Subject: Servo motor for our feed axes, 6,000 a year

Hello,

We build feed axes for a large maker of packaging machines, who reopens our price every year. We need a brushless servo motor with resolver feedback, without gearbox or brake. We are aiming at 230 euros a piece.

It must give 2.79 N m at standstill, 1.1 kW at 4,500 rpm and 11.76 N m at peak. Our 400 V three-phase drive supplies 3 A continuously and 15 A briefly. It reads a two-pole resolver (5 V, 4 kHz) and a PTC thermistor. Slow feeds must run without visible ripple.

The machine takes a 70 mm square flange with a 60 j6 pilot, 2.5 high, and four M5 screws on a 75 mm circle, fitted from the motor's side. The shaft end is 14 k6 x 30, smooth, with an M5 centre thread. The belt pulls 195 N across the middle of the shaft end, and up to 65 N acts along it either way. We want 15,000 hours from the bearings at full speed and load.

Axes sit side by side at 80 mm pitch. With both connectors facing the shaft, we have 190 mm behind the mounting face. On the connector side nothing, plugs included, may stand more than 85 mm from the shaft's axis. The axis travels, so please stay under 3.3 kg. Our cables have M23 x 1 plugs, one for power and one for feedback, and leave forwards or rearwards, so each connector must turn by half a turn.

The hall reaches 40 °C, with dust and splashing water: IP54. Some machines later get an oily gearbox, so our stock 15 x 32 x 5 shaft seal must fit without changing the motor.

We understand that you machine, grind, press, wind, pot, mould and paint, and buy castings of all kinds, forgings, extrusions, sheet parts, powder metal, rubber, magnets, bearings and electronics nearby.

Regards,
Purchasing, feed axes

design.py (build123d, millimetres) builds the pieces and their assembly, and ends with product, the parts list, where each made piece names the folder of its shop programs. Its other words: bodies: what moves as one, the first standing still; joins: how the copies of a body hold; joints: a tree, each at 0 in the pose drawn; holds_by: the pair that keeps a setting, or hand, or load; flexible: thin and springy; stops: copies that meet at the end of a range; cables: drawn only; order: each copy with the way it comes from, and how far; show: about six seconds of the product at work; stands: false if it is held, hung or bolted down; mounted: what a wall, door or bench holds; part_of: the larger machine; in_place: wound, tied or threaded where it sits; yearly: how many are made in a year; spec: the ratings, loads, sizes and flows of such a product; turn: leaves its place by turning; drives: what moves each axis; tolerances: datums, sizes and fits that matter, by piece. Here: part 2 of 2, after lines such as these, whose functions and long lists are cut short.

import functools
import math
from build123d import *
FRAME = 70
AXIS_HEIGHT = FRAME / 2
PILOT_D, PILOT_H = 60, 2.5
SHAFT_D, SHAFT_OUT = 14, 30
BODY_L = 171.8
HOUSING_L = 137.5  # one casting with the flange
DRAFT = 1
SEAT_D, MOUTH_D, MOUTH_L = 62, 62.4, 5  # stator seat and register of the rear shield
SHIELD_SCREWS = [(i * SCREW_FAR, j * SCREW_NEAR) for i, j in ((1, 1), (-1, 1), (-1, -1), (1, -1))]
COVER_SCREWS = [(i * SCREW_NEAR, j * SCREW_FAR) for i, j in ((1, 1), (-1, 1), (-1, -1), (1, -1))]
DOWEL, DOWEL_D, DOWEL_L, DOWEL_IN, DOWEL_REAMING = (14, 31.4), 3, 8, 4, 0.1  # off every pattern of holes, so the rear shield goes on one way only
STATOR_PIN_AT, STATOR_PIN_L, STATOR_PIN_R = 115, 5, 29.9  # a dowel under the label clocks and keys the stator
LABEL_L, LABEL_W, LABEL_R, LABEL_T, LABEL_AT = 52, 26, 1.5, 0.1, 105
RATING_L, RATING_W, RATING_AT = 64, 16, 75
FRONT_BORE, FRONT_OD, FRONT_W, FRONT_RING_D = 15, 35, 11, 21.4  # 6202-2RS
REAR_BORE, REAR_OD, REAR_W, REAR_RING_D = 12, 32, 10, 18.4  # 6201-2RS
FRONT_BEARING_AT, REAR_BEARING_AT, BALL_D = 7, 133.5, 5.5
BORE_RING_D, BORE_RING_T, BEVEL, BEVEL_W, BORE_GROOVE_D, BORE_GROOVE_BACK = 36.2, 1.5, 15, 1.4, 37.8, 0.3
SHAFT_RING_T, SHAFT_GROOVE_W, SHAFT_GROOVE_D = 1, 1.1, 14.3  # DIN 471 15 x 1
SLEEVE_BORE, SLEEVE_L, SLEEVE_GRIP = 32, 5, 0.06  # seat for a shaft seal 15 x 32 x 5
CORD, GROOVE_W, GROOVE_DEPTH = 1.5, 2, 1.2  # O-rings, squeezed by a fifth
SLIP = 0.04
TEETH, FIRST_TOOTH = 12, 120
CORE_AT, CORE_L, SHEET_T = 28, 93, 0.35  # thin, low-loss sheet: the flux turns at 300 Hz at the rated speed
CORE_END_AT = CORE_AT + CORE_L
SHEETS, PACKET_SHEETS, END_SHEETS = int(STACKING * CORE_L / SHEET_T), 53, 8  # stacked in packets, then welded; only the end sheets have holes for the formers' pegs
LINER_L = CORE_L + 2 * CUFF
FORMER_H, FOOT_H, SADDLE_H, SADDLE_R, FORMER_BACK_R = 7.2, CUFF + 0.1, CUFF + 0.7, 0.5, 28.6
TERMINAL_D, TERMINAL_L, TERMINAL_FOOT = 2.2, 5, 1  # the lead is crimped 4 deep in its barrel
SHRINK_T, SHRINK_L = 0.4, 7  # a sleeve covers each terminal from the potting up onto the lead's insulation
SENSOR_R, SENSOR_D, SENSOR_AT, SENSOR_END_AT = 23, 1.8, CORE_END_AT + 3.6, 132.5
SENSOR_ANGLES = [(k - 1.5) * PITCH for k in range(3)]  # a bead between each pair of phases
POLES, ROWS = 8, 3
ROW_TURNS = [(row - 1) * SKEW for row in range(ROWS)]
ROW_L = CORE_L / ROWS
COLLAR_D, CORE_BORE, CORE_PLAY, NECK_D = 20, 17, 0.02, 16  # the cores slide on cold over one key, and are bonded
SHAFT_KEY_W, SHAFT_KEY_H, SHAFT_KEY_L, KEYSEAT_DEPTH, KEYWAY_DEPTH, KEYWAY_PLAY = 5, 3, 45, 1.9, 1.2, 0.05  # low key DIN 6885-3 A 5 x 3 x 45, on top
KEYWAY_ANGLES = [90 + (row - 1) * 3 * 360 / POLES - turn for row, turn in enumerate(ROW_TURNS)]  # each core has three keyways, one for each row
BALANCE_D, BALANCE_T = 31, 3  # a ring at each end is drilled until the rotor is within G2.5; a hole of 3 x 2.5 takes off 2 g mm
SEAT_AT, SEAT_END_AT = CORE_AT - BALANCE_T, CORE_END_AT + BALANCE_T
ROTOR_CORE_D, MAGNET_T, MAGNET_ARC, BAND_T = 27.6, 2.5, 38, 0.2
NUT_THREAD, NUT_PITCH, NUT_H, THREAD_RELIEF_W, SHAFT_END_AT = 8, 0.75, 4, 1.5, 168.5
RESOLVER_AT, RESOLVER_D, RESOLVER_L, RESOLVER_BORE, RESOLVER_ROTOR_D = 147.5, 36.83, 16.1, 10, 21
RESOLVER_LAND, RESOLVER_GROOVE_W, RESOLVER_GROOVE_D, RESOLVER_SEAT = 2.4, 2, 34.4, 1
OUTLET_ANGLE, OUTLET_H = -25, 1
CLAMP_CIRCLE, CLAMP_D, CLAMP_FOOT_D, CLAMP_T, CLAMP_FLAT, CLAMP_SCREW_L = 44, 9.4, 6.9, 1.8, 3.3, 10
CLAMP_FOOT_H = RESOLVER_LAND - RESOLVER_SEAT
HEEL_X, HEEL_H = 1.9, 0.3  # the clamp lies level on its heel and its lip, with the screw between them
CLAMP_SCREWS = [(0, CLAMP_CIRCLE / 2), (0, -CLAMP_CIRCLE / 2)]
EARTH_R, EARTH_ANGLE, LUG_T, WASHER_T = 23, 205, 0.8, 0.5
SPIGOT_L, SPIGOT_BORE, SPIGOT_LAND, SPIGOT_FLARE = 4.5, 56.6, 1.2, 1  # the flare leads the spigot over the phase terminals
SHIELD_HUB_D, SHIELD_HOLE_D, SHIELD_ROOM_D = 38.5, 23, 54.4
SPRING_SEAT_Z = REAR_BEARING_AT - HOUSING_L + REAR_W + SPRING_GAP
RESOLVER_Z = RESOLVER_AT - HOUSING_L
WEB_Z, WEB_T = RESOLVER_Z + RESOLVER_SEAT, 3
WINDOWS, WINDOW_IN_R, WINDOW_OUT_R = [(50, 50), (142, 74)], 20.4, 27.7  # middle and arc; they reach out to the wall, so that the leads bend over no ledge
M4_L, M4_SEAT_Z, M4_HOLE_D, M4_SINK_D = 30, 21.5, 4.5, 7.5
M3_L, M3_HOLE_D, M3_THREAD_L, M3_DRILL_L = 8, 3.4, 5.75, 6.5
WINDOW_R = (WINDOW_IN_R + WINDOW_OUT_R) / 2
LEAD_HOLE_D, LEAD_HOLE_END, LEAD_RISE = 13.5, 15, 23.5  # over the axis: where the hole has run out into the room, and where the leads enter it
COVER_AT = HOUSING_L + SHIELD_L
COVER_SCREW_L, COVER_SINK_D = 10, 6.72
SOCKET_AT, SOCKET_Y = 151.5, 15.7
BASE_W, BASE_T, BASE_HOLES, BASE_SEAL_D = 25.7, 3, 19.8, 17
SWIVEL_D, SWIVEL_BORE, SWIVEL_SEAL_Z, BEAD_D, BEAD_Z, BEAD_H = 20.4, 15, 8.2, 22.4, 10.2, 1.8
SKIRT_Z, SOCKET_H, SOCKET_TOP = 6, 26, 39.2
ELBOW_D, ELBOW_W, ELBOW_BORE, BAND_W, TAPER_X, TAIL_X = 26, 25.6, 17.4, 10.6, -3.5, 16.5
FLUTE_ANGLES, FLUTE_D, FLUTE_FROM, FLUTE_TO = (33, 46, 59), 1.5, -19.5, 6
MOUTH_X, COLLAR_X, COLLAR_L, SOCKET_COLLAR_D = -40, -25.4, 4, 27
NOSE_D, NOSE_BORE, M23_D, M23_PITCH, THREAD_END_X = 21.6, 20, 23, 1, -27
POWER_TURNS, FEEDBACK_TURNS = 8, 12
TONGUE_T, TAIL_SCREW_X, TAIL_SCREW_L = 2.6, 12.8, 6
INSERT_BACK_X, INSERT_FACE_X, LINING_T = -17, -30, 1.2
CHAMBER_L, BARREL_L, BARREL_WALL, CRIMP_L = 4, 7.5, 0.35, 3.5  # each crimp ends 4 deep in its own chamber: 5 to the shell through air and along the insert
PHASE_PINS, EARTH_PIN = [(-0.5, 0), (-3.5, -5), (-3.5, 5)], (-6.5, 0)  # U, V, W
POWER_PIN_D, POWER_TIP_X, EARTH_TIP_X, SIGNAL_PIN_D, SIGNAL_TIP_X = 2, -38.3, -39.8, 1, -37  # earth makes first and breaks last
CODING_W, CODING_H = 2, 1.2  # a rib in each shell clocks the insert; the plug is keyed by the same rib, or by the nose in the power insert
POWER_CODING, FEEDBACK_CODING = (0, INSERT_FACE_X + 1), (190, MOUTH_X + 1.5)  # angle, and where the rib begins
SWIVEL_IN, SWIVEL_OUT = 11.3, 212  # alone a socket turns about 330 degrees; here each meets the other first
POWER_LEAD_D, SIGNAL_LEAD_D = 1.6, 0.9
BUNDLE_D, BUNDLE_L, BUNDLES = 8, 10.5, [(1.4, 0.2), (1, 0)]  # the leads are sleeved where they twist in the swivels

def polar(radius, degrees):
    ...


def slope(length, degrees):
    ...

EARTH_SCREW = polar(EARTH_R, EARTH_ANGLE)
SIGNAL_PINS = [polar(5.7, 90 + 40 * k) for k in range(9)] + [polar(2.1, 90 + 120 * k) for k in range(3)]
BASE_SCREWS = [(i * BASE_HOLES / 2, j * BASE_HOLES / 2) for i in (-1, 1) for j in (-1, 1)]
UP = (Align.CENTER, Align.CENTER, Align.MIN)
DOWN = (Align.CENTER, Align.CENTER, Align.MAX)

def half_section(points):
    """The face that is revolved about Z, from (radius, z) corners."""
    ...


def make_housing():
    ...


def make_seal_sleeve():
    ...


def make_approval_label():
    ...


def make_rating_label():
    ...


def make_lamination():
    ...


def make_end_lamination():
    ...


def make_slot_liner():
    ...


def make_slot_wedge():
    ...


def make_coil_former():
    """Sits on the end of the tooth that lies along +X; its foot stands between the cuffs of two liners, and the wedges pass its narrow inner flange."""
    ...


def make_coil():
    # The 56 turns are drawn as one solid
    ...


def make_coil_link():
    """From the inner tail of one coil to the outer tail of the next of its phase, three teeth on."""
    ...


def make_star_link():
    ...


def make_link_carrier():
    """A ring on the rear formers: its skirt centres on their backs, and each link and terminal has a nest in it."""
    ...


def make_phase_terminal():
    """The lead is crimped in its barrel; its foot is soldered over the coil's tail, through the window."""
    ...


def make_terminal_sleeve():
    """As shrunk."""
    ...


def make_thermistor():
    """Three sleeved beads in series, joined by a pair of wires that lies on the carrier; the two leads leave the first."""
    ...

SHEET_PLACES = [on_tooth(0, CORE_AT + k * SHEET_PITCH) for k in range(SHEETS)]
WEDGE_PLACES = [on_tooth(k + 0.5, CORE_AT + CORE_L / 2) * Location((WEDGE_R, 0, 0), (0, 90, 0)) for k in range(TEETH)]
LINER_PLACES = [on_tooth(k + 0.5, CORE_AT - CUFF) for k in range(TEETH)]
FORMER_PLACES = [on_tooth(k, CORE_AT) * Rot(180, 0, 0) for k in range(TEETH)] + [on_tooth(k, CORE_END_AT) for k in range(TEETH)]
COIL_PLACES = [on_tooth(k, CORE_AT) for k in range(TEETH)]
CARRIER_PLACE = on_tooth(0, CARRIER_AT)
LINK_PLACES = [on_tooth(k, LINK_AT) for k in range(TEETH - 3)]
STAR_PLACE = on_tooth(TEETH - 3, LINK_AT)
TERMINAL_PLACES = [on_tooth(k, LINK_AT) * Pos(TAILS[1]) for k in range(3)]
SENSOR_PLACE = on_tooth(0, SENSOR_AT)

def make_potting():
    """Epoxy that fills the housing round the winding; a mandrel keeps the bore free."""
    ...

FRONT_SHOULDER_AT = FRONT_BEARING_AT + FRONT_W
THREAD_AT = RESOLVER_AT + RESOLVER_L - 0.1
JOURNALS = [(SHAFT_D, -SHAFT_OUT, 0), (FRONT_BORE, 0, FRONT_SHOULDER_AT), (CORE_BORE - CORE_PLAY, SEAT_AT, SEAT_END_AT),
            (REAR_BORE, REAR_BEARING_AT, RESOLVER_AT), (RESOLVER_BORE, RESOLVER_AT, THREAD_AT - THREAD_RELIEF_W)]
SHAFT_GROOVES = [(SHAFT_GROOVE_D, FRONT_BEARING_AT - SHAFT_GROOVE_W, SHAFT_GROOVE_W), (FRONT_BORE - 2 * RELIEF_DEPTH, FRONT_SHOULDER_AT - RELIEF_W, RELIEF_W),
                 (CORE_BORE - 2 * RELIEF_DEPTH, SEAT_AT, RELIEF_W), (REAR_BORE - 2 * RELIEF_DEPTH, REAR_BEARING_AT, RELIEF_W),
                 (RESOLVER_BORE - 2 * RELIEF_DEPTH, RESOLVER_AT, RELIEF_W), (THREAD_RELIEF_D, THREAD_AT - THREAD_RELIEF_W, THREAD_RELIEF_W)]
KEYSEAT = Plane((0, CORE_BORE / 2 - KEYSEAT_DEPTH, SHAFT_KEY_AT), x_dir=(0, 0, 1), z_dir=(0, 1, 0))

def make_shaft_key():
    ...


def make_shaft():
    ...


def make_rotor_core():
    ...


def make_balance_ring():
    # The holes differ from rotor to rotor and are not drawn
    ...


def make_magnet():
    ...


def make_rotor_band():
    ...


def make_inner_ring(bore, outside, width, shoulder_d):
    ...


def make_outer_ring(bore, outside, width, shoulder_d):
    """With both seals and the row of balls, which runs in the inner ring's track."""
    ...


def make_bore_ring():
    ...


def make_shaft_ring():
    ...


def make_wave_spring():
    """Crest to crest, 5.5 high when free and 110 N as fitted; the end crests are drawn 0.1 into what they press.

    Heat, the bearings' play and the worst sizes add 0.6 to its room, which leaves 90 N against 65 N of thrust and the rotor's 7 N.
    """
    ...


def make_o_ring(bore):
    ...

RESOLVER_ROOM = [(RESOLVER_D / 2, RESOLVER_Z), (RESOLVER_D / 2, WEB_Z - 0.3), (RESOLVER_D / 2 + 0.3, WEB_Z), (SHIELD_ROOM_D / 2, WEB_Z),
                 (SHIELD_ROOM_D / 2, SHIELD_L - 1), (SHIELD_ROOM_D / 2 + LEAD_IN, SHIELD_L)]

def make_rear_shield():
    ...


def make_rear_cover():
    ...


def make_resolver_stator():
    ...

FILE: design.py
def make_resolver_rotor():
    bore, hub, r, end = RESOLVER_BORE / 2, RESOLVER_BORE / 2 + 2, RESOLVER_ROTOR_D / 2, RESOLVER_L
    with BuildPart() as rotor:
        revolve(half_section([(bore, 0), (hub, 0), (hub, 0.4), (r, 0.4), (r, end - 0.4), (hub, end - 0.4), (hub, end), (bore, end)]), Axis.Z)
    return rotor.part


def clamp_outline(diameter):
    with BuildSketch() as outline:
        Circle(diameter / 2)
        with Locations((CLAMP_FLAT, 0)):
            Rectangle(CLAMP_D, CLAMP_D, align=(Align.MIN, Align.CENTER), mode=Mode.SUBTRACT)
    return outline.sketch


def clamp_relief():
    """Under the foot, from the lip's side to the heel."""
    with BuildPart() as relief:
        with BuildSketch(Plane.XZ):
            Polygon((-CLAMP_D, 0), (HEEL_X + slope(HEEL_H, 10), 0), (HEEL_X, HEEL_H), (-CLAMP_D, HEEL_H), align=None)
        extrude(amount=CLAMP_D, both=True)
    return relief.part


def make_resolver_clamp():
    """Its lip lies in the resolver's groove; half a turn brings the flat round and frees it."""
    with BuildPart() as clamp:
        extrude(clamp_outline(CLAMP_FOOT_D), CLAMP_FOOT_H)
        with BuildSketch(Plane.XY.offset(CLAMP_FOOT_H)):
            add(clamp_outline(CLAMP_D))
        extrude(amount=CLAMP_T)
        add(clamp_relief(), mode=Mode.SUBTRACT)
        Hole(M3_HOLE_D / 2)
    return clamp.part


LUG_REACH, LUG_BARREL_D = 8, 3


def make_earth_lug():
    """Ring lug for M3; its barrel runs along +Y."""
    with BuildPart() as lug:
        with BuildSketch():
            Circle(2.9)
            Rectangle(2.6, 5, align=(Align.CENTER, Align.MIN))
            Circle(1.6, mode=Mode.SUBTRACT)
        extrude(amount=LUG_T)
        with BuildSketch(Plane.XZ.offset(-LUG_REACH)):
            with Locations((0, LUG_BARREL_D / 2 + 0.1)):
                Circle(LUG_BARREL_D / 2)
        extrude(amount=4)
    return lug.part


# ---------------------------------------------------------------- sockets

def along_mouth(x):
    """A plane across the socket's mouth, with its origin on the mouth's axis."""
    return Plane((x, 0, SOCKET_H), x_dir=(0, 1, 0), z_dir=(1, 0, 0))


def make_socket_base():
    neck, bead, bore, seal = SWIVEL_D / 2 - 0.05, BEAD_D / 2, SWIVEL_BORE / 2, BASE_SEAL_D / 2
    root, low, high = SWIVEL_D / 2 - GROOVE_DEPTH, SWIVEL_SEAL_Z - GROOVE_W / 2, SWIVEL_SEAL_Z + GROOVE_W / 2
    with BuildPart() as base:
        with BuildSketch():
            RectangleRounded(BASE_W, BASE_W, 3)
            with Locations(*BASE_SCREWS):
                Circle(M3_HOLE_D / 2, mode=Mode.SUBTRACT)
        extrude(amount=BASE_T)
        revolve(half_section([(0, 0), (neck, 0), (neck, low), (root, low), (root, high), (neck, high), (neck, BEAD_Z), (bead, BEAD_Z), (bead, BEAD_Z + BEAD_H), (0, BEAD_Z + BEAD_H)]), Axis.Z)
        revolve(half_section([(seal - 0.25, 0), (seal + 1.75, 0), (seal + 1.75, GROOVE_DEPTH), (seal - 0.25, GROOVE_DEPTH)]), Axis.Z, mode=Mode.SUBTRACT)
        Hole(bore)
    return base.part


@functools.cache
def socket_elbow():
    """The mitred elbow with its band and flutes, before it is parted into shell and back."""
    half = ELBOW_W / 2
    with BuildPart() as elbow:
        with BuildSketch(along_mouth(COLLAR_X + 1)):
            Circle(ELBOW_D / 2)
            with Locations(*[polar(ELBOW_D / 2 + 0.3, 90 + side * a) for a in FLUTE_ANGLES for side in (-1, 1)]):
                Circle(FLUTE_D / 2, mode=Mode.SUBTRACT)
        extrude(amount=FLUTE_TO - COLLAR_X - 1)
        for start, end in ((COLLAR_X + 1, FLUTE_FROM), (FLUTE_TO, TAIL_X + 1)):
            with BuildSketch(along_mouth(start)):
                Circle(ELBOW_D / 2)
            extrude(amount=end - start)
        with BuildSketch(along_mouth(COLLAR_X + 1)):
            with Locations((0, SOCKET_TOP - SOCKET_H - 30)):
                Circle(30)
            Rectangle(BAND_W, ELBOW_D, align=(Align.CENTER, Align.MIN), mode=Mode.INTERSECT)
        extrude(amount=TAIL_X - COLLAR_X)
        with BuildSketch(Plane.XY.offset(SKIRT_Z)) as leg:
            with Locations((-half, 0)):
                Rectangle(half + TAIL_X + 1, ELBOW_D + 1, align=(Align.MIN, Align.CENTER))
            fillet(leg.vertices().group_by(Axis.X)[0], 10)
        extrude(amount=SOCKET_H - SKIRT_Z - 0.5)
        with BuildSketch():
            with BuildLine():
                Polyline((MOUTH_X, 0), (MOUTH_X, half), (TAPER_X, half))
                TangentArc((TAPER_X, half), (TAIL_X - 1, BAND_W / 2 - 0.3), tangent=(1, 0))
                mirror(about=Plane.XZ)
                ThreePointArc((TAIL_X - 1, BAND_W / 2 - 0.3), (TAIL_X, 0), (TAIL_X - 1, 0.3 - BAND_W / 2))
            make_face()
        extrude(amount=SOCKET_TOP + 1, mode=Mode.INTERSECT)
        skirt, bead, room = SWIVEL_D / 2, BEAD_D / 2 + 0.1, ELBOW_BORE / 2
        revolve(half_section([(0, 0), (skirt, 0), (skirt, BEAD_Z - 0.05), (bead, BEAD_Z - 0.05), (bead, BEAD_Z + BEAD_H + 0.05), (room - 0.2, BEAD_Z + BEAD_H + 0.05),
                              (room - 0.2, SOCKET_H + 4), (room - 4, SOCKET_H + room), (0, SOCKET_H + room)]), Axis.Z, mode=Mode.SUBTRACT)
        with BuildSketch(along_mouth(0)):
            Circle(room + 0.1)
        extrude(amount=MOUTH_X, mode=Mode.SUBTRACT)
        with Locations((TAIL_SCREW_X, 0, SOCKET_TOP)):
            Cone(1.25, 2.8, 1.55, align=DOWN, mode=Mode.SUBTRACT)
            Cylinder(1.25, 8, align=DOWN, mode=Mode.SUBTRACT)
    return elbow.part


def behind_mitre():
    """The room of the socket's back: behind the swivel's axis, under the mitre and the tongue."""
    tongue = SOCKET_TOP - TONGUE_T
    with BuildPart() as room:
        with BuildSketch(Plane.XZ):
            Polygon((0, 0), (FRAME, 0), (FRAME, tongue), (tongue - SOCKET_H - 1, tongue), (0, SOCKET_H + 1), align=None)
        extrude(amount=ELBOW_D, both=True)
    return room.part


def coding_rib(angle, start_x, radius, play=0):
    """Along Z from the insert's back face, standing inward from this radius."""
    with BuildPart() as rib:
        with BuildSketch():
            with PolarLocations(radius, 1, angle):
                RectangleRounded(2 * (CODING_H + play), CODING_W + 2 * play, 0.4)
        extrude(amount=start_x - INSERT_BACK_X - play)
    return rib.part


def make_socket_shell(turns, coding):
    """With an M23 x 1 thread of so many turns, interrupted by four flats for the quick lock."""
    nose, collar, seal = NOSE_D / 2, SOCKET_COLLAR_D / 2, NOSE_BORE / 2 + 0.5
    start = THREAD_END_X - turns * M23_PITCH
    crests = [point for k in range(turns) for point in ((M23_D / 2, start + (k + 0.45) * M23_PITCH), (M23_D / 2, start + (k + 0.55) * M23_PITCH), (nose + 0.1, start + (k + 1) * M23_PITCH))]
    with BuildPart() as mouth:
        revolve(half_section([(NOSE_BORE / 2, MOUTH_X), (nose - 0.2, MOUTH_X), (nose, MOUTH_X + 0.2), (nose, start), *crests, (seal, THREAD_END_X), (seal, COLLAR_X), (NOSE_BORE / 2, COLLAR_X)]), Axis.Z)
        with BuildSketch(Plane.XY.offset(MOUTH_X)):
            with PolarLocations(nose + 0.15, 4, 45):
                Rectangle(2, 8, align=(Align.MIN, Align.CENTER))
        extrude(amount=THREAD_END_X - MOUTH_X, mode=Mode.SUBTRACT)
        with BuildSketch(Plane.XZ) as section:
            Polygon((NOSE_BORE / 2, COLLAR_X), (collar, COLLAR_X), (collar, COLLAR_X + COLLAR_L), (NOSE_BORE / 2, COLLAR_X + COLLAR_L), align=None)
            fillet(section.vertices().group_by(Axis.X)[-1].sort_by(Axis.Y)[0], 1.5)
        revolve(axis=Axis.Z)
    with BuildPart() as shell:
        add(socket_elbow())
        add(behind_mitre(), mode=Mode.SUBTRACT)
        add(along_mouth(0).location * mouth.part)
        with BuildSketch(along_mouth(INSERT_BACK_X)):
            Circle(NOSE_BORE / 2)
        extrude(amount=MOUTH_X - INSERT_BACK_X, mode=Mode.SUBTRACT)
        with BuildSketch(along_mouth(INSERT_BACK_X)):
            Circle(NOSE_BORE / 2 + 0.2)
        bore = extrude(amount=MOUTH_X - INSERT_BACK_X, mode=Mode.PRIVATE)
        add(along_mouth(INSERT_BACK_X).location * coding_rib(*coding, NOSE_BORE / 2) & bore)
        with Locations((TAIL_SCREW_X, 0, SOCKET_TOP)):
            Cylinder(1.35, TONGUE_T, align=DOWN, mode=Mode.SUBTRACT)
        with BuildSketch(Plane.XY.offset(SOCKET_TOP - 0.25)):
            with Locations((0.8, 0)):
                Circle(2.4)
        extrude(amount=1, mode=Mode.SUBTRACT)
    return shell.part


def make_socket_back():
    with BuildPart() as back:
        add(socket_elbow())
        add(behind_mitre(), mode=Mode.INTERSECT)
    return back.part


def make_insert(pins, pin_d, coding, lining):
    """Along Z from its back face; the power insert lines the mouth."""
    length = INSERT_BACK_X - INSERT_FACE_X
    with BuildPart() as insert:
        Cylinder(NOSE_BORE / 2, INSERT_BACK_X - MOUTH_X - 0.2 if lining else length, align=DOWN)
        if lining:
            with BuildSketch(Plane.XY.offset(-length)):
                Circle(NOSE_BORE / 2 - LINING_T)
                with PolarLocations(NOSE_BORE / 2 - LINING_T, 1, coding[0]):
                    Circle(CODING_H, mode=Mode.SUBTRACT)
            extrude(amount=MOUTH_X - INSERT_FACE_X, mode=Mode.SUBTRACT)
            with Locations(*[polar(5.7, a) for a in (-54, -18, 18, 54)]):  # free places for the brake and two spares
                Hole(0.75)
        with Locations(*pins):
            CounterBoreHole(pin_d / 2, pin_d / 2 + BARREL_WALL + 0.1, CHAMBER_L + BARREL_L, length)
        add(coding_rib(*coding, NOSE_BORE / 2, 0.05), mode=Mode.SUBTRACT)
    return insert.part


def make_contact(diameter, tip_x, lead_d):
    """Crimp contact, along Z from the insert's back face."""
    with BuildPart() as contact:
        with Locations((0, 0, -CHAMBER_L)):
            Cylinder(diameter / 2, INSERT_BACK_X - CHAMBER_L - tip_x, align=DOWN)
            fillet(contact.edges().sort_by(Axis.Z)[0], 0.45 * diameter)
            Cylinder(diameter / 2 + BARREL_WALL, BARREL_L, align=DOWN)
            Cylinder(lead_d / 2, CRIMP_L, align=DOWN, mode=Mode.SUBTRACT)
    return contact.part


def make_lead_sleeve():
    with BuildPart() as sleeve:
        Cylinder(BUNDLE_D / 2 + 0.4, BUNDLE_L, align=UP)
        Hole(BUNDLE_D / 2)
    return sleeve.part


# ---------------------------------------------------------------- screws, dowel and nut

def hex_socket(across, top):
    with BuildSketch(Plane.XY.offset(top)) as socket:
        RegularPolygon(across / 2, 6, major_radius=False)
    return socket.sketch


def make_cap_screw(d, length, head_d, key):
    with BuildPart() as screw:
        Cylinder(head_d / 2, d, align=UP)
        chamfer(screw.edges().sort_by(Axis.Z)[-1], 0.1 * d)
        Cylinder(d / 2, length, align=DOWN)
        chamfer(screw.edges().sort_by(Axis.Z)[0], 0.12 * d)
        extrude(hex_socket(key, d), -0.55 * d, mode=Mode.SUBTRACT)
    return screw.part


def make_pan_screw(d, length, head_d, head_h):
    with BuildPart() as screw:
        Cylinder(head_d / 2, head_h, align=UP)
        fillet(screw.edges().sort_by(Axis.Z)[-1], head_h / 2)
        Cylinder(d / 2, length, align=DOWN)
        chamfer(screw.edges().sort_by(Axis.Z)[0], 0.12 * d)
        with BuildSketch(Plane.XY.offset(head_h)):
            Rectangle(d, 0.7)
            Rectangle(0.7, d)
        extrude(amount=-1.4, mode=Mode.SUBTRACT)
    return screw.part


def lobed_socket(across):
    with BuildSketch() as socket:
        Circle(across / 2)
        with PolarLocations(0.54 * across, 6):
            Circle(0.18 * across, mode=Mode.SUBTRACT)
    return socket.sketch


def make_countersunk_screw(d, length, socket):
    head = 1.12 * d
    with BuildPart() as screw:
        revolve(half_section([(0, 0), (head, 0), (d / 2, d / 2 - head), (d / 2, 0.1 * d - length), (0.4 * d, -length), (0, -length)]), Axis.Z)
        extrude(socket, -0.44 * d, mode=Mode.SUBTRACT)
    return screw.part


def make_spring_washer():
    # Its wave is pressed flat under the screw
    with BuildPart() as washer:
        Cylinder(3.5, WASHER_T, align=UP)
        Hole(1.6)
    return washer.part


def make_dowel(length):
    with BuildPart() as dowel:
        Cylinder(DOWEL_D / 2, length, align=UP)
        chamfer(dowel.edges().filter_by(GeomType.CIRCLE), 0.3)
    return dowel.part


def make_resolver_nut():
    with BuildPart() as nut:
        extrude(hex_socket(13, 0), NUT_H)
        revolve(half_section([(NUT_THREAD / 2, 0), (6.5, 0), (7.6, 0.8), (7.6, NUT_H - 0.8), (6.5, NUT_H), (NUT_THREAD / 2, NUT_H)]), Axis.Z, mode=Mode.INTERSECT)
    return nut.part


# ---------------------------------------------------------------- the motor as it lies

MOTOR = Plane((0, 0, AXIS_HEIGHT), x_dir=(0, 1, 0), z_dir=(1, 0, 0)).location
POWER, FEEDBACK = SOCKETS = [Location((SOCKET_AT, y, FRAME)) for y in (-SOCKET_Y, SOCKET_Y)]
INSERT = along_mouth(INSERT_BACK_X).location
WEB_AT = HOUSING_L + WEB_Z
SEAL_Z = -SPIGOT_LAND - GROOVE_W / 2
LUG_TURN = EARTH_ANGLE - 187
CLAMP_TOP_AT = RESOLVER_AT + RESOLVER_LAND + CLAMP_T


def at(distance, x=0, y=0, turn=0):
    return MOTOR * Location((x, y, distance), (0, 0, turn))


if __name__ == "__main__":
    lamination, liner, former, coil, link, terminal = make_lamination(), make_slot_liner(), make_coil_former(), make_coil(), make_coil_link(), make_phase_terminal()
    end_lamination, wedge, terminal_sleeve = make_end_lamination(), make_slot_wedge(), make_terminal_sleeve()
    rotor_core, magnet, balance_ring, clamp, washer = make_rotor_core(), make_magnet(), make_balance_ring(), make_resolver_clamp(), make_spring_washer()
    base, back = make_socket_base(), make_socket_back()
    power_pin, signal_pin = make_contact(POWER_PIN_D, POWER_TIP_X, POWER_LEAD_D), make_contact(SIGNAL_PIN_D, SIGNAL_TIP_X, SIGNAL_LEAD_D)
    base_seal, swivel_seal, lock_ring = make_o_ring(BASE_SEAL_D), make_o_ring(SWIVEL_D - 2 * GROOVE_DEPTH), make_o_ring(NOSE_BORE + 1)
    shield_screw, pan_screw, clamp_screw = make_cap_screw(4, M4_L, 7, 3), make_pan_screw(3, M3_L, 5.6, 2.4), make_pan_screw(3, CLAMP_SCREW_L, 5.6, 2.4)
    cover_screw, tail_screw = make_countersunk_screw(3, COVER_SCREW_L, hex_socket(2, 0)), make_countersunk_screw(2.5, TAIL_SCREW_L, lobed_socket(2.4))
    assembly = Compound(children=[
        at(0) * make_housing(),  # Housing-1
        at(0) * make_seal_sleeve(),  # Seal sleeve-1
        Location((LABEL_AT, 0, FRAME)) * make_approval_label(),  # Approval label-1
        Location((RATING_AT, FRAME / 2, AXIS_HEIGHT), (DRAFT - 90, 0, 0)) * Pos(0, -RATING_W / 2 - 1.5) * make_rating_label(),  # Rating label-1
        Location((STATOR_PIN_AT, 0, AXIS_HEIGHT + STATOR_PIN_R)) * make_dowel(STATOR_PIN_L),  # Stator pin-1
        *[MOTOR * place * lamination for place in SHEET_PLACES[END_SHEETS:-END_SHEETS]],  # Stator lamination
        *[MOTOR * place * end_lamination for place in SHEET_PLACES[:END_SHEETS] + SHEET_PLACES[-END_SHEETS:]],  # End lamination
        *[MOTOR * place * liner for place in LINER_PLACES],  # Slot liner
        *[MOTOR * place * former for place in FORMER_PLACES],  # Coil former
        *[MOTOR * place * coil for place in COIL_PLACES],  # Stator coil
        *[MOTOR * place * wedge for place in WEDGE_PLACES],  # Slot wedge
        MOTOR * CARRIER_PLACE * make_link_carrier(),  # Link carrier-1
        *[MOTOR * place * link for place in LINK_PLACES],  # Coil link
        MOTOR * STAR_PLACE * make_star_link(),  # Star link-1
        *[MOTOR * place * terminal for place in TERMINAL_PLACES],  # Phase terminal
        *[MOTOR * place * terminal_sleeve for place in TERMINAL_PLACES],  # Terminal sleeve
        MOTOR * SENSOR_PLACE * make_thermistor(),  # Thermistor-1
        at(0) * make_potting(),  # Stator potting-1
        at(0) * make_shaft(),  # Shaft-1
        MOTOR * KEYSEAT.location * make_shaft_key(),  # Rotor key-1
        *[at(CORE_AT + row * ROW_L, turn=90 - keyway) * rotor_core for row, keyway in enumerate(KEYWAY_ANGLES)],  # Rotor core
        *[at(distance) * balance_ring for distance in (SEAT_AT, CORE_END_AT)],  # Balance ring
        *[at(CORE_AT + row * ROW_L + 0.05, turn=turn + 360 * k / POLES) * magnet for row, turn in enumerate(ROW_TURNS) for k in range(POLES)],  # Rotor magnet
        at(CORE_AT) * make_rotor_band(),  # Rotor band-1
        at(FRONT_BEARING_AT) * make_inner_ring(FRONT_BORE, FRONT_OD, FRONT_W, FRONT_RING_D),  # Front bearing inner ring-1
        at(FRONT_BEARING_AT) * make_outer_ring(FRONT_BORE, FRONT_OD, FRONT_W, FRONT_RING_D),  # Front bearing outer ring-1
        at(FRONT_BEARING_AT - BORE_RING_T, turn=180) * make_bore_ring(),  # Bore circlip-1
        at(FRONT_BEARING_AT - SHAFT_RING_T) * make_shaft_ring(),  # Shaft circlip-1
        at(REAR_BEARING_AT) * make_inner_ring(REAR_BORE, REAR_OD, REAR_W, REAR_RING_D),  # Rear bearing inner ring-1
        at(REAR_BEARING_AT) * make_outer_ring(REAR_BORE, REAR_OD, REAR_W, REAR_RING_D),  # Rear bearing outer ring-1
        at(REAR_BEARING_AT + REAR_W) * make_wave_spring(),  # Wave spring-1
        at(HOUSING_L - DOWEL_IN, *DOWEL) * make_dowel(DOWEL_L),  # Dowel-1
        at(HOUSING_L) * make_rear_shield(),  # Rear shield-1
        at(HOUSING_L + SEAL_Z) * make_o_ring(MOUTH_D - 2 * GROOVE_DEPTH),  # Shield O-ring-1
        *[at(HOUSING_L + M4_SEAT_Z, x, y) * shield_screw for x, y in SHIELD_SCREWS],  # Shield screw
        at(RESOLVER_AT) * make_resolver_stator(),  # Resolver stator-1
        at(RESOLVER_AT) * make_resolver_rotor(),  # Resolver rotor-1
        at(RESOLVER_AT + RESOLVER_L) * make_resolver_nut(),  # Resolver nut, thread lock-1
        *[at(WEB_AT, x, y, math.copysign(90, y)) * clamp for x, y in CLAMP_SCREWS],  # Resolver clamp
        *[at(CLAMP_TOP_AT, x, y) * washer for x, y in CLAMP_SCREWS],  # Clamp washer
        *[at(CLAMP_TOP_AT + WASHER_T, x, y) * clamp_screw for x, y in CLAMP_SCREWS],  # Clamp screw, thread lock
        at(WEB_AT, *EARTH_SCREW, LUG_TURN) * make_earth_lug(),  # Earth lug-1
        at(WEB_AT + LUG_T, *EARTH_SCREW) * washer,  # Earth washer-1
        at(WEB_AT + LUG_T + WASHER_T, *EARTH_SCREW) * pan_screw,  # Earth screw-1
        at(COVER_AT) * make_rear_cover(),  # Rear cover-1
        at(COVER_AT + SEAL_Z) * make_o_ring(SHIELD_ROOM_D - 2 * GROOVE_DEPTH),  # Cover O-ring-1
        *[at(BODY_L, x, y) * cover_screw for x, y in COVER_SCREWS],  # Cover screw, thread lock
        *[place * base for place in SOCKETS],  # Socket base
        *[place * Pos(0, 0, GROOVE_DEPTH / 2) * base_seal for place in SOCKETS],  # Base O-ring
        *[place * Pos(x, y, BASE_T) * pan_screw for place in SOCKETS for x, y in BASE_SCREWS],  # Base screw, thread lock
        *[place * Pos(0, 0, SWIVEL_SEAL_Z) * swivel_seal for place in SOCKETS],  # Swivel O-ring
        *[place * Pos(bundle) * make_lead_sleeve() for place, bundle in zip(SOCKETS, BUNDLES)],  # Lead sleeve
        POWER * make_socket_shell(POWER_TURNS, POWER_CODING),  # Power socket-1
        FEEDBACK * make_socket_shell(FEEDBACK_TURNS, FEEDBACK_CODING),  # Feedback socket-1
        *[place * back for place in SOCKETS],  # Socket back
        *[place * Pos(TAIL_SCREW_X, 0, SOCKET_TOP) * tail_screw for place in SOCKETS],  # Socket screw
        *[place * along_mouth((THREAD_END_X + COLLAR_X) / 2).location * lock_ring for place in SOCKETS],  # Mouth O-ring
        POWER * INSERT * make_insert([*PHASE_PINS, EARTH_PIN], POWER_PIN_D, POWER_CODING, True),  # Power insert-1
        FEEDBACK * INSERT * make_insert(SIGNAL_PINS, SIGNAL_PIN_D, FEEDBACK_CODING, False),  # Feedback insert-1
        *[POWER * INSERT * Pos(pin) * power_pin for pin in PHASE_PINS],  # Power contact
        POWER * INSERT * Pos(EARTH_PIN) * make_contact(POWER_PIN_D, EARTH_TIP_X, POWER_LEAD_D),  # Earth contact-1
        *[FEEDBACK * INSERT * Pos(pin) * signal_pin for pin in SIGNAL_PINS],  # Signal contact
    ])


def copies(name, count, first=1):
    return [f"{name}-{k}" for k in range(first, first + count)]


def one_by_one(names, way, travel):
    return [{"put": [name], "from": way, "travel": travel} for name in names]


def inside(x, y, z, way):
    """A lead's point in the motor; z is taken from the shaft's axis."""
    return ["frame", [x, y, AXIS_HEIGHT + z], list(way)]


def lead(diameter, colour, start, body, y, rise, pin):
    """A lead that rises through a socket's base at rise = (x, y), twists there with the swivel, and turns forward into a contact."""
    x0, y0, z = SOCKET_AT + rise[0], y + rise[1], FRAME + SOCKET_H + pin[1]
    return {"d": diameter, "finish": f"{colour} plastic", "through": [
        *start, [body, [x0, y0, z - ELBOW_R], UPWARD],
        [body, [x0 - ELBOW_R, y + pin[0], z], FORWARD], [body, [SOCKET_AT + INSERT_BACK_X - CHAMBER_L - CRIMP_L, y + pin[0], z], FORWARD]]}


def phase_lead(k, colour, way, rise):
    """From the floor of its terminal's barrel, out of the sleeve, and along its way through the shield's window."""
    foot = TERMINAL_PLACES[k].position
    start = [inside(foot.Z + depth, foot.X, foot.Y, REARWARD) for depth in (TERMINAL_FOOT, SHRINK_L)] + [inside(*point) for point in way]
    return lead(POWER_LEAD_D, colour, start, "power socket", -SOCKET_Y, rise, PHASE_PINS[k])


def earth_lead(way, rise):
    along = polar(1, 90 + LUG_TURN)
    barrel = Vector(EARTH_SCREW) + Vector(along) * LUG_REACH
    start = [inside(WEB_AT + LUG_BARREL_D / 2 + 0.1, barrel.X, barrel.Y, (0, *along)), *[inside(*point) for point in way]]
    return lead(POWER_LEAD_D, "green", start, "power socket", -SOCKET_Y, rise, EARTH_PIN)


def resolver_lead(k, colour, pin):
    x, rise = RESOLVER_AT + RESOLVER_L / 2 + (k - 2.5) * LEAD_PITCH, ((k - 1) * LEAD_PITCH, 0)
    start = [inside(x, *polar(RESOLVER_D / 2 + OUTLET_H, OUTLET_ANGLE), (0, *polar(1, OUTLET_ANGLE))),
             *[inside(x, *polar(LOOP_R, a), (0, *polar(1, a + 90))) for a in (OUTLET_ANGLE + 14, 20)],
             inside(SOCKET_AT + rise[0], SOCKET_Y, LEAD_RISE, UPWARD)]
    return lead(SIGNAL_LEAD_D, colour, start, "feedback socket", SOCKET_Y, rise, pin)


def thermistor_lead(side, pin):
    foot, rise, (y, z) = polar(SENSOR_R, FIRST_TOOTH + SENSOR_ANGLES[0]), (-2.2, 0.6 * side), polar(WINDOW_R, WINDOWS[0][0] + 8)
    aside, turn_at = side * 0.65, SOCKET_AT + rise[0] - BEND_R
    start = [inside(SENSOR_END_AT, foot[0] + aside, foot[1], REARWARD), inside(turn_at, y + aside, z, REARWARD), inside(turn_at + BEND_R, SOCKET_Y + rise[1], z + BEND_R, UPWARD)]
    return lead(SIGNAL_LEAD_D, "white", start, "feedback socket", SOCKET_Y, rise, pin)


def places(*faces):
    """Plane faces, by (radius, z), that set the end play of bearings, spring and resolver."""
    return [{"at": [r, 0, z], "place": 0.05} for r, z in faces]


def socket_parts(name, k, contacts):
    return [f"{name} socket-1", f"Socket back-{k}", f"Socket screw-{k}", f"Mouth O-ring-{k}", f"{name} insert-1", *contacts]


def socket_steps(name, k, contacts):
    return [{"group": f"{name} insert", "steps": [{"put": [f"{name} insert-1"]}, {"put": contacts, "from": REARWARD, "travel": 25}]},
            {"put": [f"{name} socket-1"], "from": FORWARD, "travel": 35},
            {"put": [f"@{name} insert"], "from": FORWARD, "travel": 30},
            {"put": [f"Socket back-{k}"], "from": REARWARD, "travel": 25},
            {"put": [f"Socket screw-{k}"], "from": UPWARD, "travel": 10},
            {"put": [f"Mouth O-ring-{k}"], "from": FORWARD, "travel": 16}]


FORWARD, REARWARD, UPWARD, DOWNWARD = [-1, 0, 0], [1, 0, 0], [0, 0, 1], [0, 0, -1]
LOOP_R, BEND_R, ELBOW_R, LEAD_PITCH = 25.2, 5.5, 9.5, 1.05
PAINT = "#3b424b paint"
SHEET_NAMES = copies("End lamination", END_SHEETS) + copies("Stator lamination", SHEETS - 2 * END_SHEETS) + copies("End lamination", END_SHEETS, END_SHEETS + 1)
WEDGES, TERMINAL_SLEEVES, BALANCE_RINGS = copies("Slot wedge", TEETH), copies("Terminal sleeve", 3), copies("Balance ring", 2)
LINERS, FORMERS, COILS = copies("Slot liner", TEETH), copies("Coil former", 2 * TEETH), copies("Stator coil", TEETH)
PACKETS = [SHEET_NAMES[k:k + PACKET_SHEETS] for k in range(0, SHEETS, PACKET_SHEETS)]
LINKS, TERMINALS, CORES, MAGNETS = copies("Coil link", TEETH - 3), copies("Phase terminal", 3), copies("Rotor core", ROWS), copies("Rotor magnet", ROWS * POLES)
POWER_CONTACTS, SIGNAL_CONTACTS = [*copies("Power contact", len(PHASE_PINS)), "Earth contact-1"], copies("Signal contact", len(SIGNAL_PINS))
J6, K5, K6, M7 = [-0.007, 0.012], [0, 0.009], [0, 0.012], [-0.03, 0]
RESOLVER = "frameless resolver size 15, two poles, 5 V 4 kHz, bore 10"

product = {
    "name": "Brushless servo motor, 70 mm frame, 1.1 kW, with resolver",
    "yearly": 6000,
    "pieces": {
        "Housing": {"folder": "housing", "material": "aluminium A380", "finish": PAINT, "inside": "aluminium"},  # the turned faces of the flange stay bare too
        "Rear shield": {"folder": "rear_shield", "material": "aluminium A380", "finish": PAINT},
        "Rear cover": {"folder": "rear_cover", "material": "aluminium A380", "finish": PAINT},
        "Seal sleeve": {"folder": "seal_sleeve", "material": "stainless steel 303", "finish": "stainless steel"},

        "Approval label": {"folder": "approval_label", "material": "PET", "finish": "white plastic"},
        "Rating label": {"folder": "rating_label", "material": "PET", "finish": "white plastic"},
        "Stator lamination": {"folder": "stator_lamination", "material": "electrical steel M270-35A", "finish": "steel"},
        "End lamination": {"folder": "end_lamination", "material": "electrical steel M270-35A", "finish": "steel"},
        "Stator pin": {"bought": f"ISO2338 {DOWEL_D}x{STATOR_PIN_L}"},
        # Liners and wedges are of calendered aramid paper, good for 220 C
        "Slot liner": {"folder": "slot_liner", "material": "aramid paper", "finish": "#eee6cc plastic", "flexible": True},
        "Slot wedge": {"folder": "slot_wedge", "material": "aramid paper", "finish": "#eee6cc plastic", "flexible": True},
        "Coil former": {"folder": "coil_former", "material": "PPS-GF40", "finish": "#b89a6a plastic"},
        "Stator coil": {"bought": "enamelled copper wire 0.5 mm class H, 56 turns", "material": "copper", "finish": "copper", "grams": 22},
        "Link carrier": {"folder": "link_carrier", "material": "PPS-GF40", "finish": "black plastic"},
        "Coil link": {"folder": "coil_link", "material": "copper", "finish": "tin"},
        "Star link": {"folder": "star_link", "material": "copper", "finish": "tin"},
        "Phase terminal": {"bought": "crimp and solder splice 2.2 x 5 for 0.75 mm2, 15 A, tinned", "material": "copper", "finish": "tin", "grams": 0.09},
        "Terminal sleeve": {"bought": "heat-shrink sleeve 3.2/1.6, FKM, 200 C", "material": "rubber FKM", "finish": "black rubber", "grams": 0.04},
        "Thermistor": {"bought": "triple PTC thermistor 155 C, DIN 44082, sleeved", "finish": "blue plastic", "grams": 0.2},
        "Stator potting": {"bought": "epoxy potting resin, class F", "finish": "clear", "grams": 63},
        "Shaft": {"folder": "shaft", "material": "steel C45", "finish": "steel",
                  "threads": [{"male": True, "d": NUT_THREAD, "pitch": NUT_PITCH, "from": [0, 0, THREAD_AT], "to": [0, 0, SHAFT_END_AT]}]},
        "Rotor core": {"folder": "rotor_core", "material": "sintered steel", "finish": "steel"},
        "Rotor key": {"bought": f"parallel key DIN 6885-3 A {SHAFT_KEY_W} x {SHAFT_KEY_H} x {SHAFT_KEY_L}", "material": "steel C45", "finish": "steel"},
        "Balance ring": {"folder": "balance_ring", "material": "brass C360", "finish": "brass"},
        "Rotor magnet": {"bought": "NdFeB arc magnet N38UH, 2.5 x 31, nickel plated", "finish": "nickel", "grams": 5.7},
        "Rotor band": {"bought": "glass fibre banding tape 0.2, epoxy prepreg", "finish": "#c9b56a plastic", "grams": 3.5},
        # Both bearings are 2RS with FKM seals, clearance C3 and high-temperature grease; the black seals that show at the front are drawn with the outer ring
        "Front bearing inner ring": {"bought": "BEARING 6202"},
        "Front bearing outer ring": {"bought": "BEARING 6202", "finish": "blackened steel"},
        "Rear bearing inner ring": {"bought": "BEARING 6201"},
        "Rear bearing outer ring": {"bought": "BEARING 6201"},
        "Bore circlip": {"bought": "bevelled circlip for a bore of 35, 1.5 thick, 15 degrees", "material": "spring steel", "finish": "blackened steel", "flexible": True},
        "Shaft circlip": {"bought": "circlip DIN 471 15 x 1", "material": "spring steel", "finish": "blackened steel", "flexible": True},
        "Wave spring": {"bought": "wave spring for 6201, three turns, 31.4 x 25 x 0.4, 110 N at 2.2, 33 N/mm", "material": "spring steel", "finish": "blackened steel", "flexible": True},
        "Resolver stator": {"bought": RESOLVER, "finish": "stainless steel", "grams": 65},
        "Resolver rotor": {"bought": RESOLVER, "finish": "steel", "grams": 25},
        "Resolver nut, thread lock": {"bought": f"ISO4035 M{NUT_THREAD}x{NUT_PITCH}"},
        "Resolver clamp": {"folder": "resolver_clamp", "material": "sintered steel", "finish": "steel"},
        "Earth lug": {"bought": "crimp ring lug M3, 1 mm2, tinned", "material": "copper", "finish": "tin"},
        "Lead sleeve": {"bought": "silicone glass-fibre cable sleeve 8 x 0.4, class H", "material": "silicone", "finish": "#b5482c rubber", "grams": 0.2},
        "Shield O-ring": {"bought": "ORING 60x1.5", "material": "rubber FKM"},
        "Cover O-ring": {"bought": "ORING 52x1.5", "material": "rubber FKM"},
        "Base O-ring": {"bought": "ORING 17x1.5", "material": "rubber FKM"},
        "Swivel O-ring": {"bought": "ORING 18x1.5", "material": "rubber FKM"},
        "Mouth O-ring": {"bought": "ORING 21x1.5"},
        "Dowel": {"bought": f"ISO2338 {DOWEL_D}x{DOWEL_L}"},
        "Shield screw": {"bought": f"ISO4762 M4x{M4_L}"},
        "Cover screw, thread lock": {"bought": f"ISO10642 M3x{COVER_SCREW_L}"},
        "Clamp screw, thread lock": {"bought": f"ISO7045 M3x{CLAMP_SCREW_L}"},
        "Clamp washer": {"bought": "DIN137 M3"},
        "Earth washer": {"bought": "DIN137 M3"},
        "Earth screw": {"bought": f"ISO7045 M3x{M3_L}"},
        "Base screw, thread lock": {"bought": f"ISO7045 M3x{M3_L}"},
        "Socket screw": {"bought": f"countersunk hexalobular screw M2.5 x {TAIL_SCREW_L}, T8", "material": "stainless steel 304", "finish": "stainless steel",
                         "threads": [{"male": True, "d": 2.5, "pitch": 0.45, "from": [0, 0, -1.6], "to": [0, 0, -TAIL_SCREW_L]}]},
        # Base, shell, back, insert, screw and their O-rings are sold together as one receptacle, and are fitted here one by one
        "Socket base": {"bought": "M23 rotatable receptacle, flange 25.7", "material": "zinc", "finish": "nickel", "grams": 12},
        "Power socket": {"bought": "M23 angled power receptacle, 630 V 30 A, housing", "material": "zinc", "finish": "nickel", "grams": 32},
        "Feedback socket": {"bought": "M23 angled signal receptacle, housing", "material": "zinc", "finish": "nickel", "grams": 32},
        "Socket back": {"bought": "M23 angled receptacle, back cover", "material": "zinc", "finish": "nickel", "grams": 14,
                        "threads": [{"male": False, "d": 2.5, "pitch": 0.45, "from": [TAIL_SCREW_X, 0, SOCKET_TOP - TONGUE_T], "to": [TAIL_SCREW_X, 0, SOCKET_TOP - 8]}]},
        "Power insert": {"bought": "M23 power insert, 8 poles", "material": "PA6-GF30 V0", "finish": "#3a1212 plastic", "grams": 4},
        "Feedback insert": {"bought": "M23 signal insert, 12 poles", "material": "PBT-GF30 V0", "finish": "#a9a58c plastic", "grams": 4},
        "Power contact": {"bought": "crimp pin contact 2 mm, 30 A", "material": "brass C260", "finish": "gold", "grams": 0.7},
        "Earth contact": {"bought": "crimp pin contact 2 mm, 30 A, leading, for earth", "material": "brass C260", "finish": "gold", "grams": 0.7},
        "Signal contact": {"bought": "crimp pin contact 1 mm, 7 A", "material": "brass C260", "finish": "gold", "grams": 0.2},
    },
    "bodies": {
        "frame": ["Housing-1"],
        "rotor": ["Shaft-1", "Rotor key-1", *CORES, *BALANCE_RINGS, *MAGNETS, "Rotor band-1", "Front bearing inner ring-1", "Rear bearing inner ring-1", "Shaft circlip-1", "Resolver rotor-1", "Resolver nut, thread lock-1"],
        "power socket": socket_parts("Power", 1, POWER_CONTACTS),
        "feedback socket": socket_parts("Feedback", 2, SIGNAL_CONTACTS),
    },
    "joins": [
        *[[a, b, "weld"] for a, b in zip(SHEET_NAMES, SHEET_NAMES[1:])],  # six laser seams in the grooves of the stack's back
        *[[sheet, "Housing-1", "press"] for sheet in SHEET_NAMES],  # shrink fit
        *[[name, "Stator potting-1", "glue"] for name in ("Housing-1", *FORMERS, *COILS, *WEDGES, *TERMINAL_SLEEVES, "Link carrier-1", "Thermistor-1")],
        *[[name, COILS[k + step], "solder"] for k, name in enumerate(LINKS) for step in (0, 3)],
        *[["Star link-1", name, "solder"] for name in COILS[-3:]],
        *[[name, COILS[k], "solder"] for k, name in enumerate(TERMINALS)],
        *[[name, "Shaft-1", "press"] for name in ("Rotor key-1", "Front bearing inner ring-1", "Rear bearing inner ring-1")],
        *[[name, "Shaft-1", "glue"] for name in (*CORES, *BALANCE_RINGS)],  # retaining compound for 180 C
        *[[name, CORES[k // POLES], "glue"] for k, name in enumerate(MAGNETS)],
        *[["Rotor band-1", name, "glue"] for name in MAGNETS],
        ["Seal sleeve-1", "Housing-1", "press"],
        ["Dowel-1", "Housing-1", "press"],
        ["Stator pin-1", "Housing-1", "press"],
        ["Bore circlip-1", "Housing-1", "snap"],
        ["Shaft circlip-1", "Shaft-1", "snap"],
        ["Approval label-1", "Housing-1", "glue"],
        ["Rating label-1", "Housing-1", "glue"],
        ["Power insert-1", "Power socket-1", "press"],
        ["Feedback insert-1", "Feedback socket-1", "press"],
        *[[name, "Power insert-1", "press"] for name in POWER_CONTACTS],
        *[[name, "Feedback insert-1", "press"] for name in SIGNAL_CONTACTS],
    ],
    "joints": [
        {"name": "shaft", "type": "hinge", "on": "frame", "moves": "rotor", "at": [0, 0, AXIS_HEIGHT], "axis": REARWARD},
        {"name": "power swivel", "type": "hinge", "on": "frame", "moves": "power socket", "at": [SOCKET_AT, -SOCKET_Y, FRAME + BEAD_Z], "axis": UPWARD,
         "range": [-SWIVEL_IN, SWIVEL_OUT], "holds_by": ["Swivel O-ring-1", "Power socket-1"]},
        {"name": "feedback swivel", "type": "hinge", "on": "frame", "moves": "feedback socket", "at": [SOCKET_AT, SOCKET_Y, FRAME + BEAD_Z], "axis": DOWNWARD,
         "range": [-SWIVEL_IN, SWIVEL_OUT], "holds_by": ["Swivel O-ring-2", "Feedback socket-1"]},
    ],
    "stops": [
        {"joint": "power swivel", "at": -SWIVEL_IN, "between": ["Power socket-1", "Feedback socket-1"]},
        {"joint": "power swivel", "at": SWIVEL_OUT, "between": ["Power socket-1", "Socket back-2"]},
        {"joint": "feedback swivel", "at": -SWIVEL_IN, "between": ["Feedback socket-1", "Power socket-1"]},
        {"joint": "feedback swivel", "at": SWIVEL_OUT, "between": ["Feedback socket-1", "Socket back-1"]},
    ],
    # The lasting torque is that at standstill; at 4,500 rpm it is 2.33 N m
    "drives": [{"joint": "shaft", "by": ["Stator coil-1", "Rotor band-1"], "rated": 2.79, "peak": 11.76, "speed": 4500 * 6, "brake": False}],
    # Supply: three phases, 400 V, 2.54 A lasting and 13 A at most, from a servo drive in a cabinet, which holds the fuses, limits the current and cuts the torque.
    #   U, V, W: power contacts 1, 2, 3 (30 A), 0.75 mm2 leads, phase terminals, four coils in series, star link: 8.7 ohms and 70 V per 1,000 rpm between phases.
    #   With hot magnets 2.54 A give 2.85 N m. The peak torque takes 11.5 A when they are cold, and 13 A when they are hot.
    #   Earth: the leading earth contact, 0.75 mm2 lead, lug and spring washer on the bare web of the rear shield.
    # Resolver: 5 V, 4 kHz, 40 mA from the drive; excitation, sine and cosine on six AWG 28 leads to the feedback socket.
    # Thermistor: three beads in series, two leads to the feedback socket, read by the drive. There is no brake, fan or board.
    # All leads are insulated with ETFE, class F, and cut to length. The spare that crimping needs lies in the sockets' elbows and is not drawn
    "cables": [
        earth_lead([(151.5, -22.4, 9, (0.2, 0.5, 1)), (153, -17.2, 21, (0, 0.1, 1))], (1.5, -2.4)),
        phase_lead(0, "brown", [(145.5, -11, 22.7, (1, -0.25, 0)), (152.3, -12.7, 30, UPWARD)], (0.8, 3)),
        phase_lead(1, "black", [(143.5, -19.2, 16.2, (1, 0.3, 0.05)), (150.3, -15.6, 24, (0, 0.1, 1))], (-1.2, 0.3)),
        phase_lead(2, "grey", [(148, -22.4, 4.6, (1, 0.25, 0.15)), (155.5, -18.2, 14, (0.1, 0.35, 1)), (155.8, -16, 26, UPWARD)], (4.3, -0.3)),
        *[resolver_lead(k, colour, SIGNAL_PINS[pin]) for k, (colour, pin) in enumerate((("red", 3), ("black", 7), ("yellow", 2), ("blue", 8), ("orange", 1), ("grey", 0)))],
        thermistor_lead(-1, SIGNAL_PINS[4]),
        thermistor_lead(1, SIGNAL_PINS[5]),
    ],
    "order": [
        *[{"group": f"packet {k}", "steps": [{"put": sheets[:1]}, *one_by_one(sheets[1:], REARWARD, 2 * SHEET_T)]} for k, sheets in enumerate(PACKETS, 1)],
        {"group": "stator", "steps": [
            {"put": ["@packet 1"]}, *one_by_one([f"@packet {k + 1}" for k in range(1, len(PACKETS))], REARWARD, 2),
            {"put": LINERS, "from": REARWARD, "travel": LINER_L},
            {"put": FORMERS[:TEETH], "from": FORWARD, "travel": 5},
            {"put": FORMERS[TEETH:], "from": REARWARD, "travel": 5},
            {"put": COILS, "in_place": "wound"},
            {"put": WEDGES, "from": REARWARD, "travel": LINER_L + FORMER_H},
            {"put": ["Link carrier-1"], "from": REARWARD, "travel": 6},
            *one_by_one([*LINKS, "Star link-1", *TERMINALS], REARWARD, 4),  # the terminals come crimped on their leads
            {"put": TERMINAL_SLEEVES, "from": REARWARD, "travel": SHRINK_L},
            {"put": ["Thermistor-1"], "from": REARWARD, "travel": 12}]},
        {"group": "rotor", "steps": [
            {"put": ["Shaft-1"]},
            {"put": BALANCE_RINGS[:1], "from": REARWARD, "travel": SHAFT_END_AT - SEAT_AT},
            {"put": ["Rotor key-1"], "from": UPWARD, "travel": 5},
            *one_by_one([*CORES, BALANCE_RINGS[1]], REARWARD, SHAFT_END_AT - CORE_AT),
            *[{"put": [name], "from": [0, *polar(1, ROW_TURNS[k // POLES] + 360 * k / POLES)], "travel": 5} for k, name in enumerate(MAGNETS)],
            {"put": ["Rotor band-1"], "in_place": "wound"},  # then the rotor is balanced in two planes
            {"put": ["Rear bearing inner ring-1", "Rear bearing outer ring-1"], "from": REARWARD, "travel": 36}]},
        {"group": "shield", "steps": [
            {"put": ["Rear shield-1"]}, {"put": ["Shield O-ring-1"], "from": FORWARD, "travel": 5}, {"put": ["Wave spring-1"], "from": FORWARD, "travel": 14}]},
        {"group": "cover", "steps": [{"put": ["Rear cover-1"]}, {"put": ["Cover O-ring-1"], "from": FORWARD, "travel": 5}]},
        *[{"group": f"base {k}", "steps": [{"put": [f"Socket base-{k}"]}, {"put": [f"Base O-ring-{k}"], "from": DOWNWARD, "travel": 4},
                                           {"put": [f"Swivel O-ring-{k}"], "from": UPWARD, "travel": 6}]} for k in (1, 2)],
        {"put": ["Housing-1"]},
        {"put": ["Stator pin-1"], "from": UPWARD, "travel": 8},
        {"put": ["@stator"], "from": REARWARD, "travel": 120},  # into the housing at 180 C, its notch along the pin
        {"put": ["Stator potting-1"], "in_place": "poured"},
        {"put": ["Front bearing inner ring-1", "Front bearing outer ring-1"], "from": FORWARD, "travel": 22},
        {"put": ["Bore circlip-1"], "from": FORWARD, "travel": 12},
        {"put": ["@rotor"], "from": REARWARD, "travel": 170},
        {"put": ["Shaft circlip-1"], "from": FORWARD, "travel": 40},
        {"put": ["Seal sleeve-1"], "from": FORWARD, "travel": 38},
        {"put": ["Dowel-1"], "from": REARWARD, "travel": DOWEL_L},
        {"put": ["@shield"], "from": REARWARD, "travel": 38},
        {"put": copies("Shield screw", 4), "from": REARWARD, "travel": 40},
        {"put": ["Earth lug-1"], "from": REARWARD, "travel": 22},
        {"put": ["Earth washer-1"], "from": REARWARD, "travel": 22},
        {"put": ["Earth screw-1"], "from": REARWARD, "travel": 28},
        {"put": ["Resolver stator-1", "Resolver rotor-1"], "from": REARWARD, "travel": 24},
        {"put": ["Resolver nut, thread lock-1"], "from": REARWARD, "travel": 8},
        *[{"put": [f"Resolver clamp-{k}"], "turn": {"at": [WEB_AT, y, AXIS_HEIGHT + z], "axis": REARWARD, "angle": 180}, "from": REARWARD, "travel": 22}
          for k, (y, z) in enumerate(CLAMP_SCREWS, 1)],
        {"put": copies("Clamp washer", 2), "from": REARWARD, "travel": 22},
        {"put": copies("Clamp screw, thread lock", 2), "from": REARWARD, "travel": 26},
        *one_by_one(["@base 1", "@base 2"], UPWARD, 5),
        {"put": copies("Base screw, thread lock", 8), "from": UPWARD, "travel": 20},
        {"put": copies("Lead sleeve", 2), "in_place": "threaded"},
        *socket_steps("Power", 1, POWER_CONTACTS),
        *socket_steps("Feedback", 2, SIGNAL_CONTACTS),
        {"put": ["@cover"], "from": REARWARD, "travel": 8},
        {"put": copies("Cover screw, thread lock", 4), "from": REARWARD, "travel": 12},
        {"put": ["Approval label-1"], "path": [[0, 0, 2], [-30, 0, 0], [0, 0, 45]]},
        {"put": ["Rating label-1"], "from": [0, 1, 0], "travel": 5},
    ],
    "show": [
        {"move": {"shaft": 90}, "seconds": 0.6},
        {"move": {"shaft": 360, "power swivel": 180}, "seconds": 1},
        {"move": {"shaft": 720, "feedback swivel": 180}, "seconds": 1},
        {"move": {"shaft": 1800}, "seconds": 1.6, "steady": True},
        {"move": {"shaft": 900, "feedback swivel": 0}, "seconds": 1},
        {"move": {"shaft": 0, "power swivel": 0}, "seconds": 1},
    ],
    "tolerances": {
        "Housing": {"general": "ISO 2768-mK", "datums": [[PILOT_D / 2 + 2, 0, 0], [PILOT_D / 2, 0, -1]], "features": [
            {"at": [PILOT_D / 2, 0, -1], "size": J6},
            {"at": [FRONT_OD / 2, 0, FRONT_BEARING_AT + FRONT_W / 2], "size": "H7", "position": 0.04, "ra": 0.8},
            {"at": [SEAT_D / 2, 0, CORE_AT + CORE_L / 2], "size": M7, "position": 0.04},
            {"at": [*DOWEL, HOUSING_L - 2], "size": "H7", "position": 0.05},
            {"at": [MOUTH_D / 2, 0, HOUSING_L - 3], "size": "H7", "position": 0.04, "ra": 1.6},
            *places((FRONT_OD / 2 - 1, FRONT_SHOULDER_AT), (MOUTH_D / 2 + 2, HOUSING_L))]},
        "Rear shield": {"general": "ISO 2768-mK", "datums": [[MOUTH_D / 2 + 2, 0, 0], [(MOUTH_D - SLIP) / 2, 0, -0.6]], "features": [
            {"at": [(MOUTH_D - SLIP) / 2, 0, -0.6], "size": "js7"},
            {"at": [REAR_OD / 2, 0, 1], "size": "H7", "position": 0.04, "ra": 0.8},
            {"at": [*DOWEL, 2], "size": "H7", "position": 0.05},
            {"at": [RESOLVER_ROOM[0][0], 0, RESOLVER_Z + 0.3], "size": "H7", "position": 0.04},
            *places((REAR_OD / 2 - 2, SPRING_SEAT_Z), (RESOLVER_D / 2 - 2, RESOLVER_Z), (CLAMP_CIRCLE / 2, WEB_Z))]},
        "Shaft": {"general": "ISO 2768-mK", "datums": [[FRONT_BORE / 2 + 1, 0, FRONT_SHOULDER_AT], [FRONT_BORE / 2, 0, FRONT_BEARING_AT + FRONT_W / 2]], "features": [
            {"at": [diameter / 2, 0, (start + end) / 2], "size": size, "position": position, "ra": 0.4}
            for (diameter, start, end), (size, position) in zip(JOURNALS, ((K6, 0.02), (K5, 0.02), ("js6", 0.02), (K5, 0.02), ("h5", 0.015)))]
            + places((FRONT_BORE / 2 - 0.15, SHAFT_GROOVES[0][1]), (REAR_BORE / 2 + 1, REAR_BEARING_AT), (RESOLVER_BORE / 2 + 0.3, RESOLVER_AT))},
        "Rotor core": {"general": "ISO 2768-mK", "datums": [[CORE_BORE / 2 + 2, 0, 0], [CORE_BORE / 2, 0, ROW_L / 2]], "features": [
            {"at": [CORE_BORE / 2, 0, ROW_L / 2], "size": "H6"}, {"at": [ROTOR_CORE_D / 2, 0, ROW_L / 2], "position": 0.12}]},
        "Balance ring": {"general": "ISO 2768-mK", "datums": [[CORE_BORE / 2 + 2, 0, 0], [CORE_BORE / 2, 0, BALANCE_T / 2]], "features": [
            {"at": [CORE_BORE / 2, 0, BALANCE_T / 2], "size": "H7"}]},
        "Seal sleeve": {"general": "ISO 2768-mK", "datums": [[SLEEVE_BORE / 2 + 0.7, 0, 0], [(FRONT_OD + SLEEVE_GRIP) / 2, 0, SLEEVE_L / 2]], "features": [
            {"at": [(FRONT_OD + SLEEVE_GRIP) / 2, 0, SLEEVE_L / 2], "size": "js6"}]},
    },
    "stands": False,
    "mounted": ["Housing-1"],
    "part_of": "servo axis of a machine",
    "spec": {
        "size": [205, 70, 110], "grams": 2900, "volts": 400, "watts": 1100, "ip": 54, "rpm": 4500,
        "mates": [["Housing-1", "PCD 75"]],
        "loads": [{"on": "Shaft-1", "newtons": 195, "way": DOWNWARD, "at": [-SHAFT_OUT / 2, 0, AXIS_HEIGHT]},
                  {"on": "Shaft-1", "newtons": 65, "way": REARWARD, "at": [-SHAFT_OUT, 0, AXIS_HEIGHT]},
                  {"joint": "shaft", "newton_metres": 11.76}],
    },
}
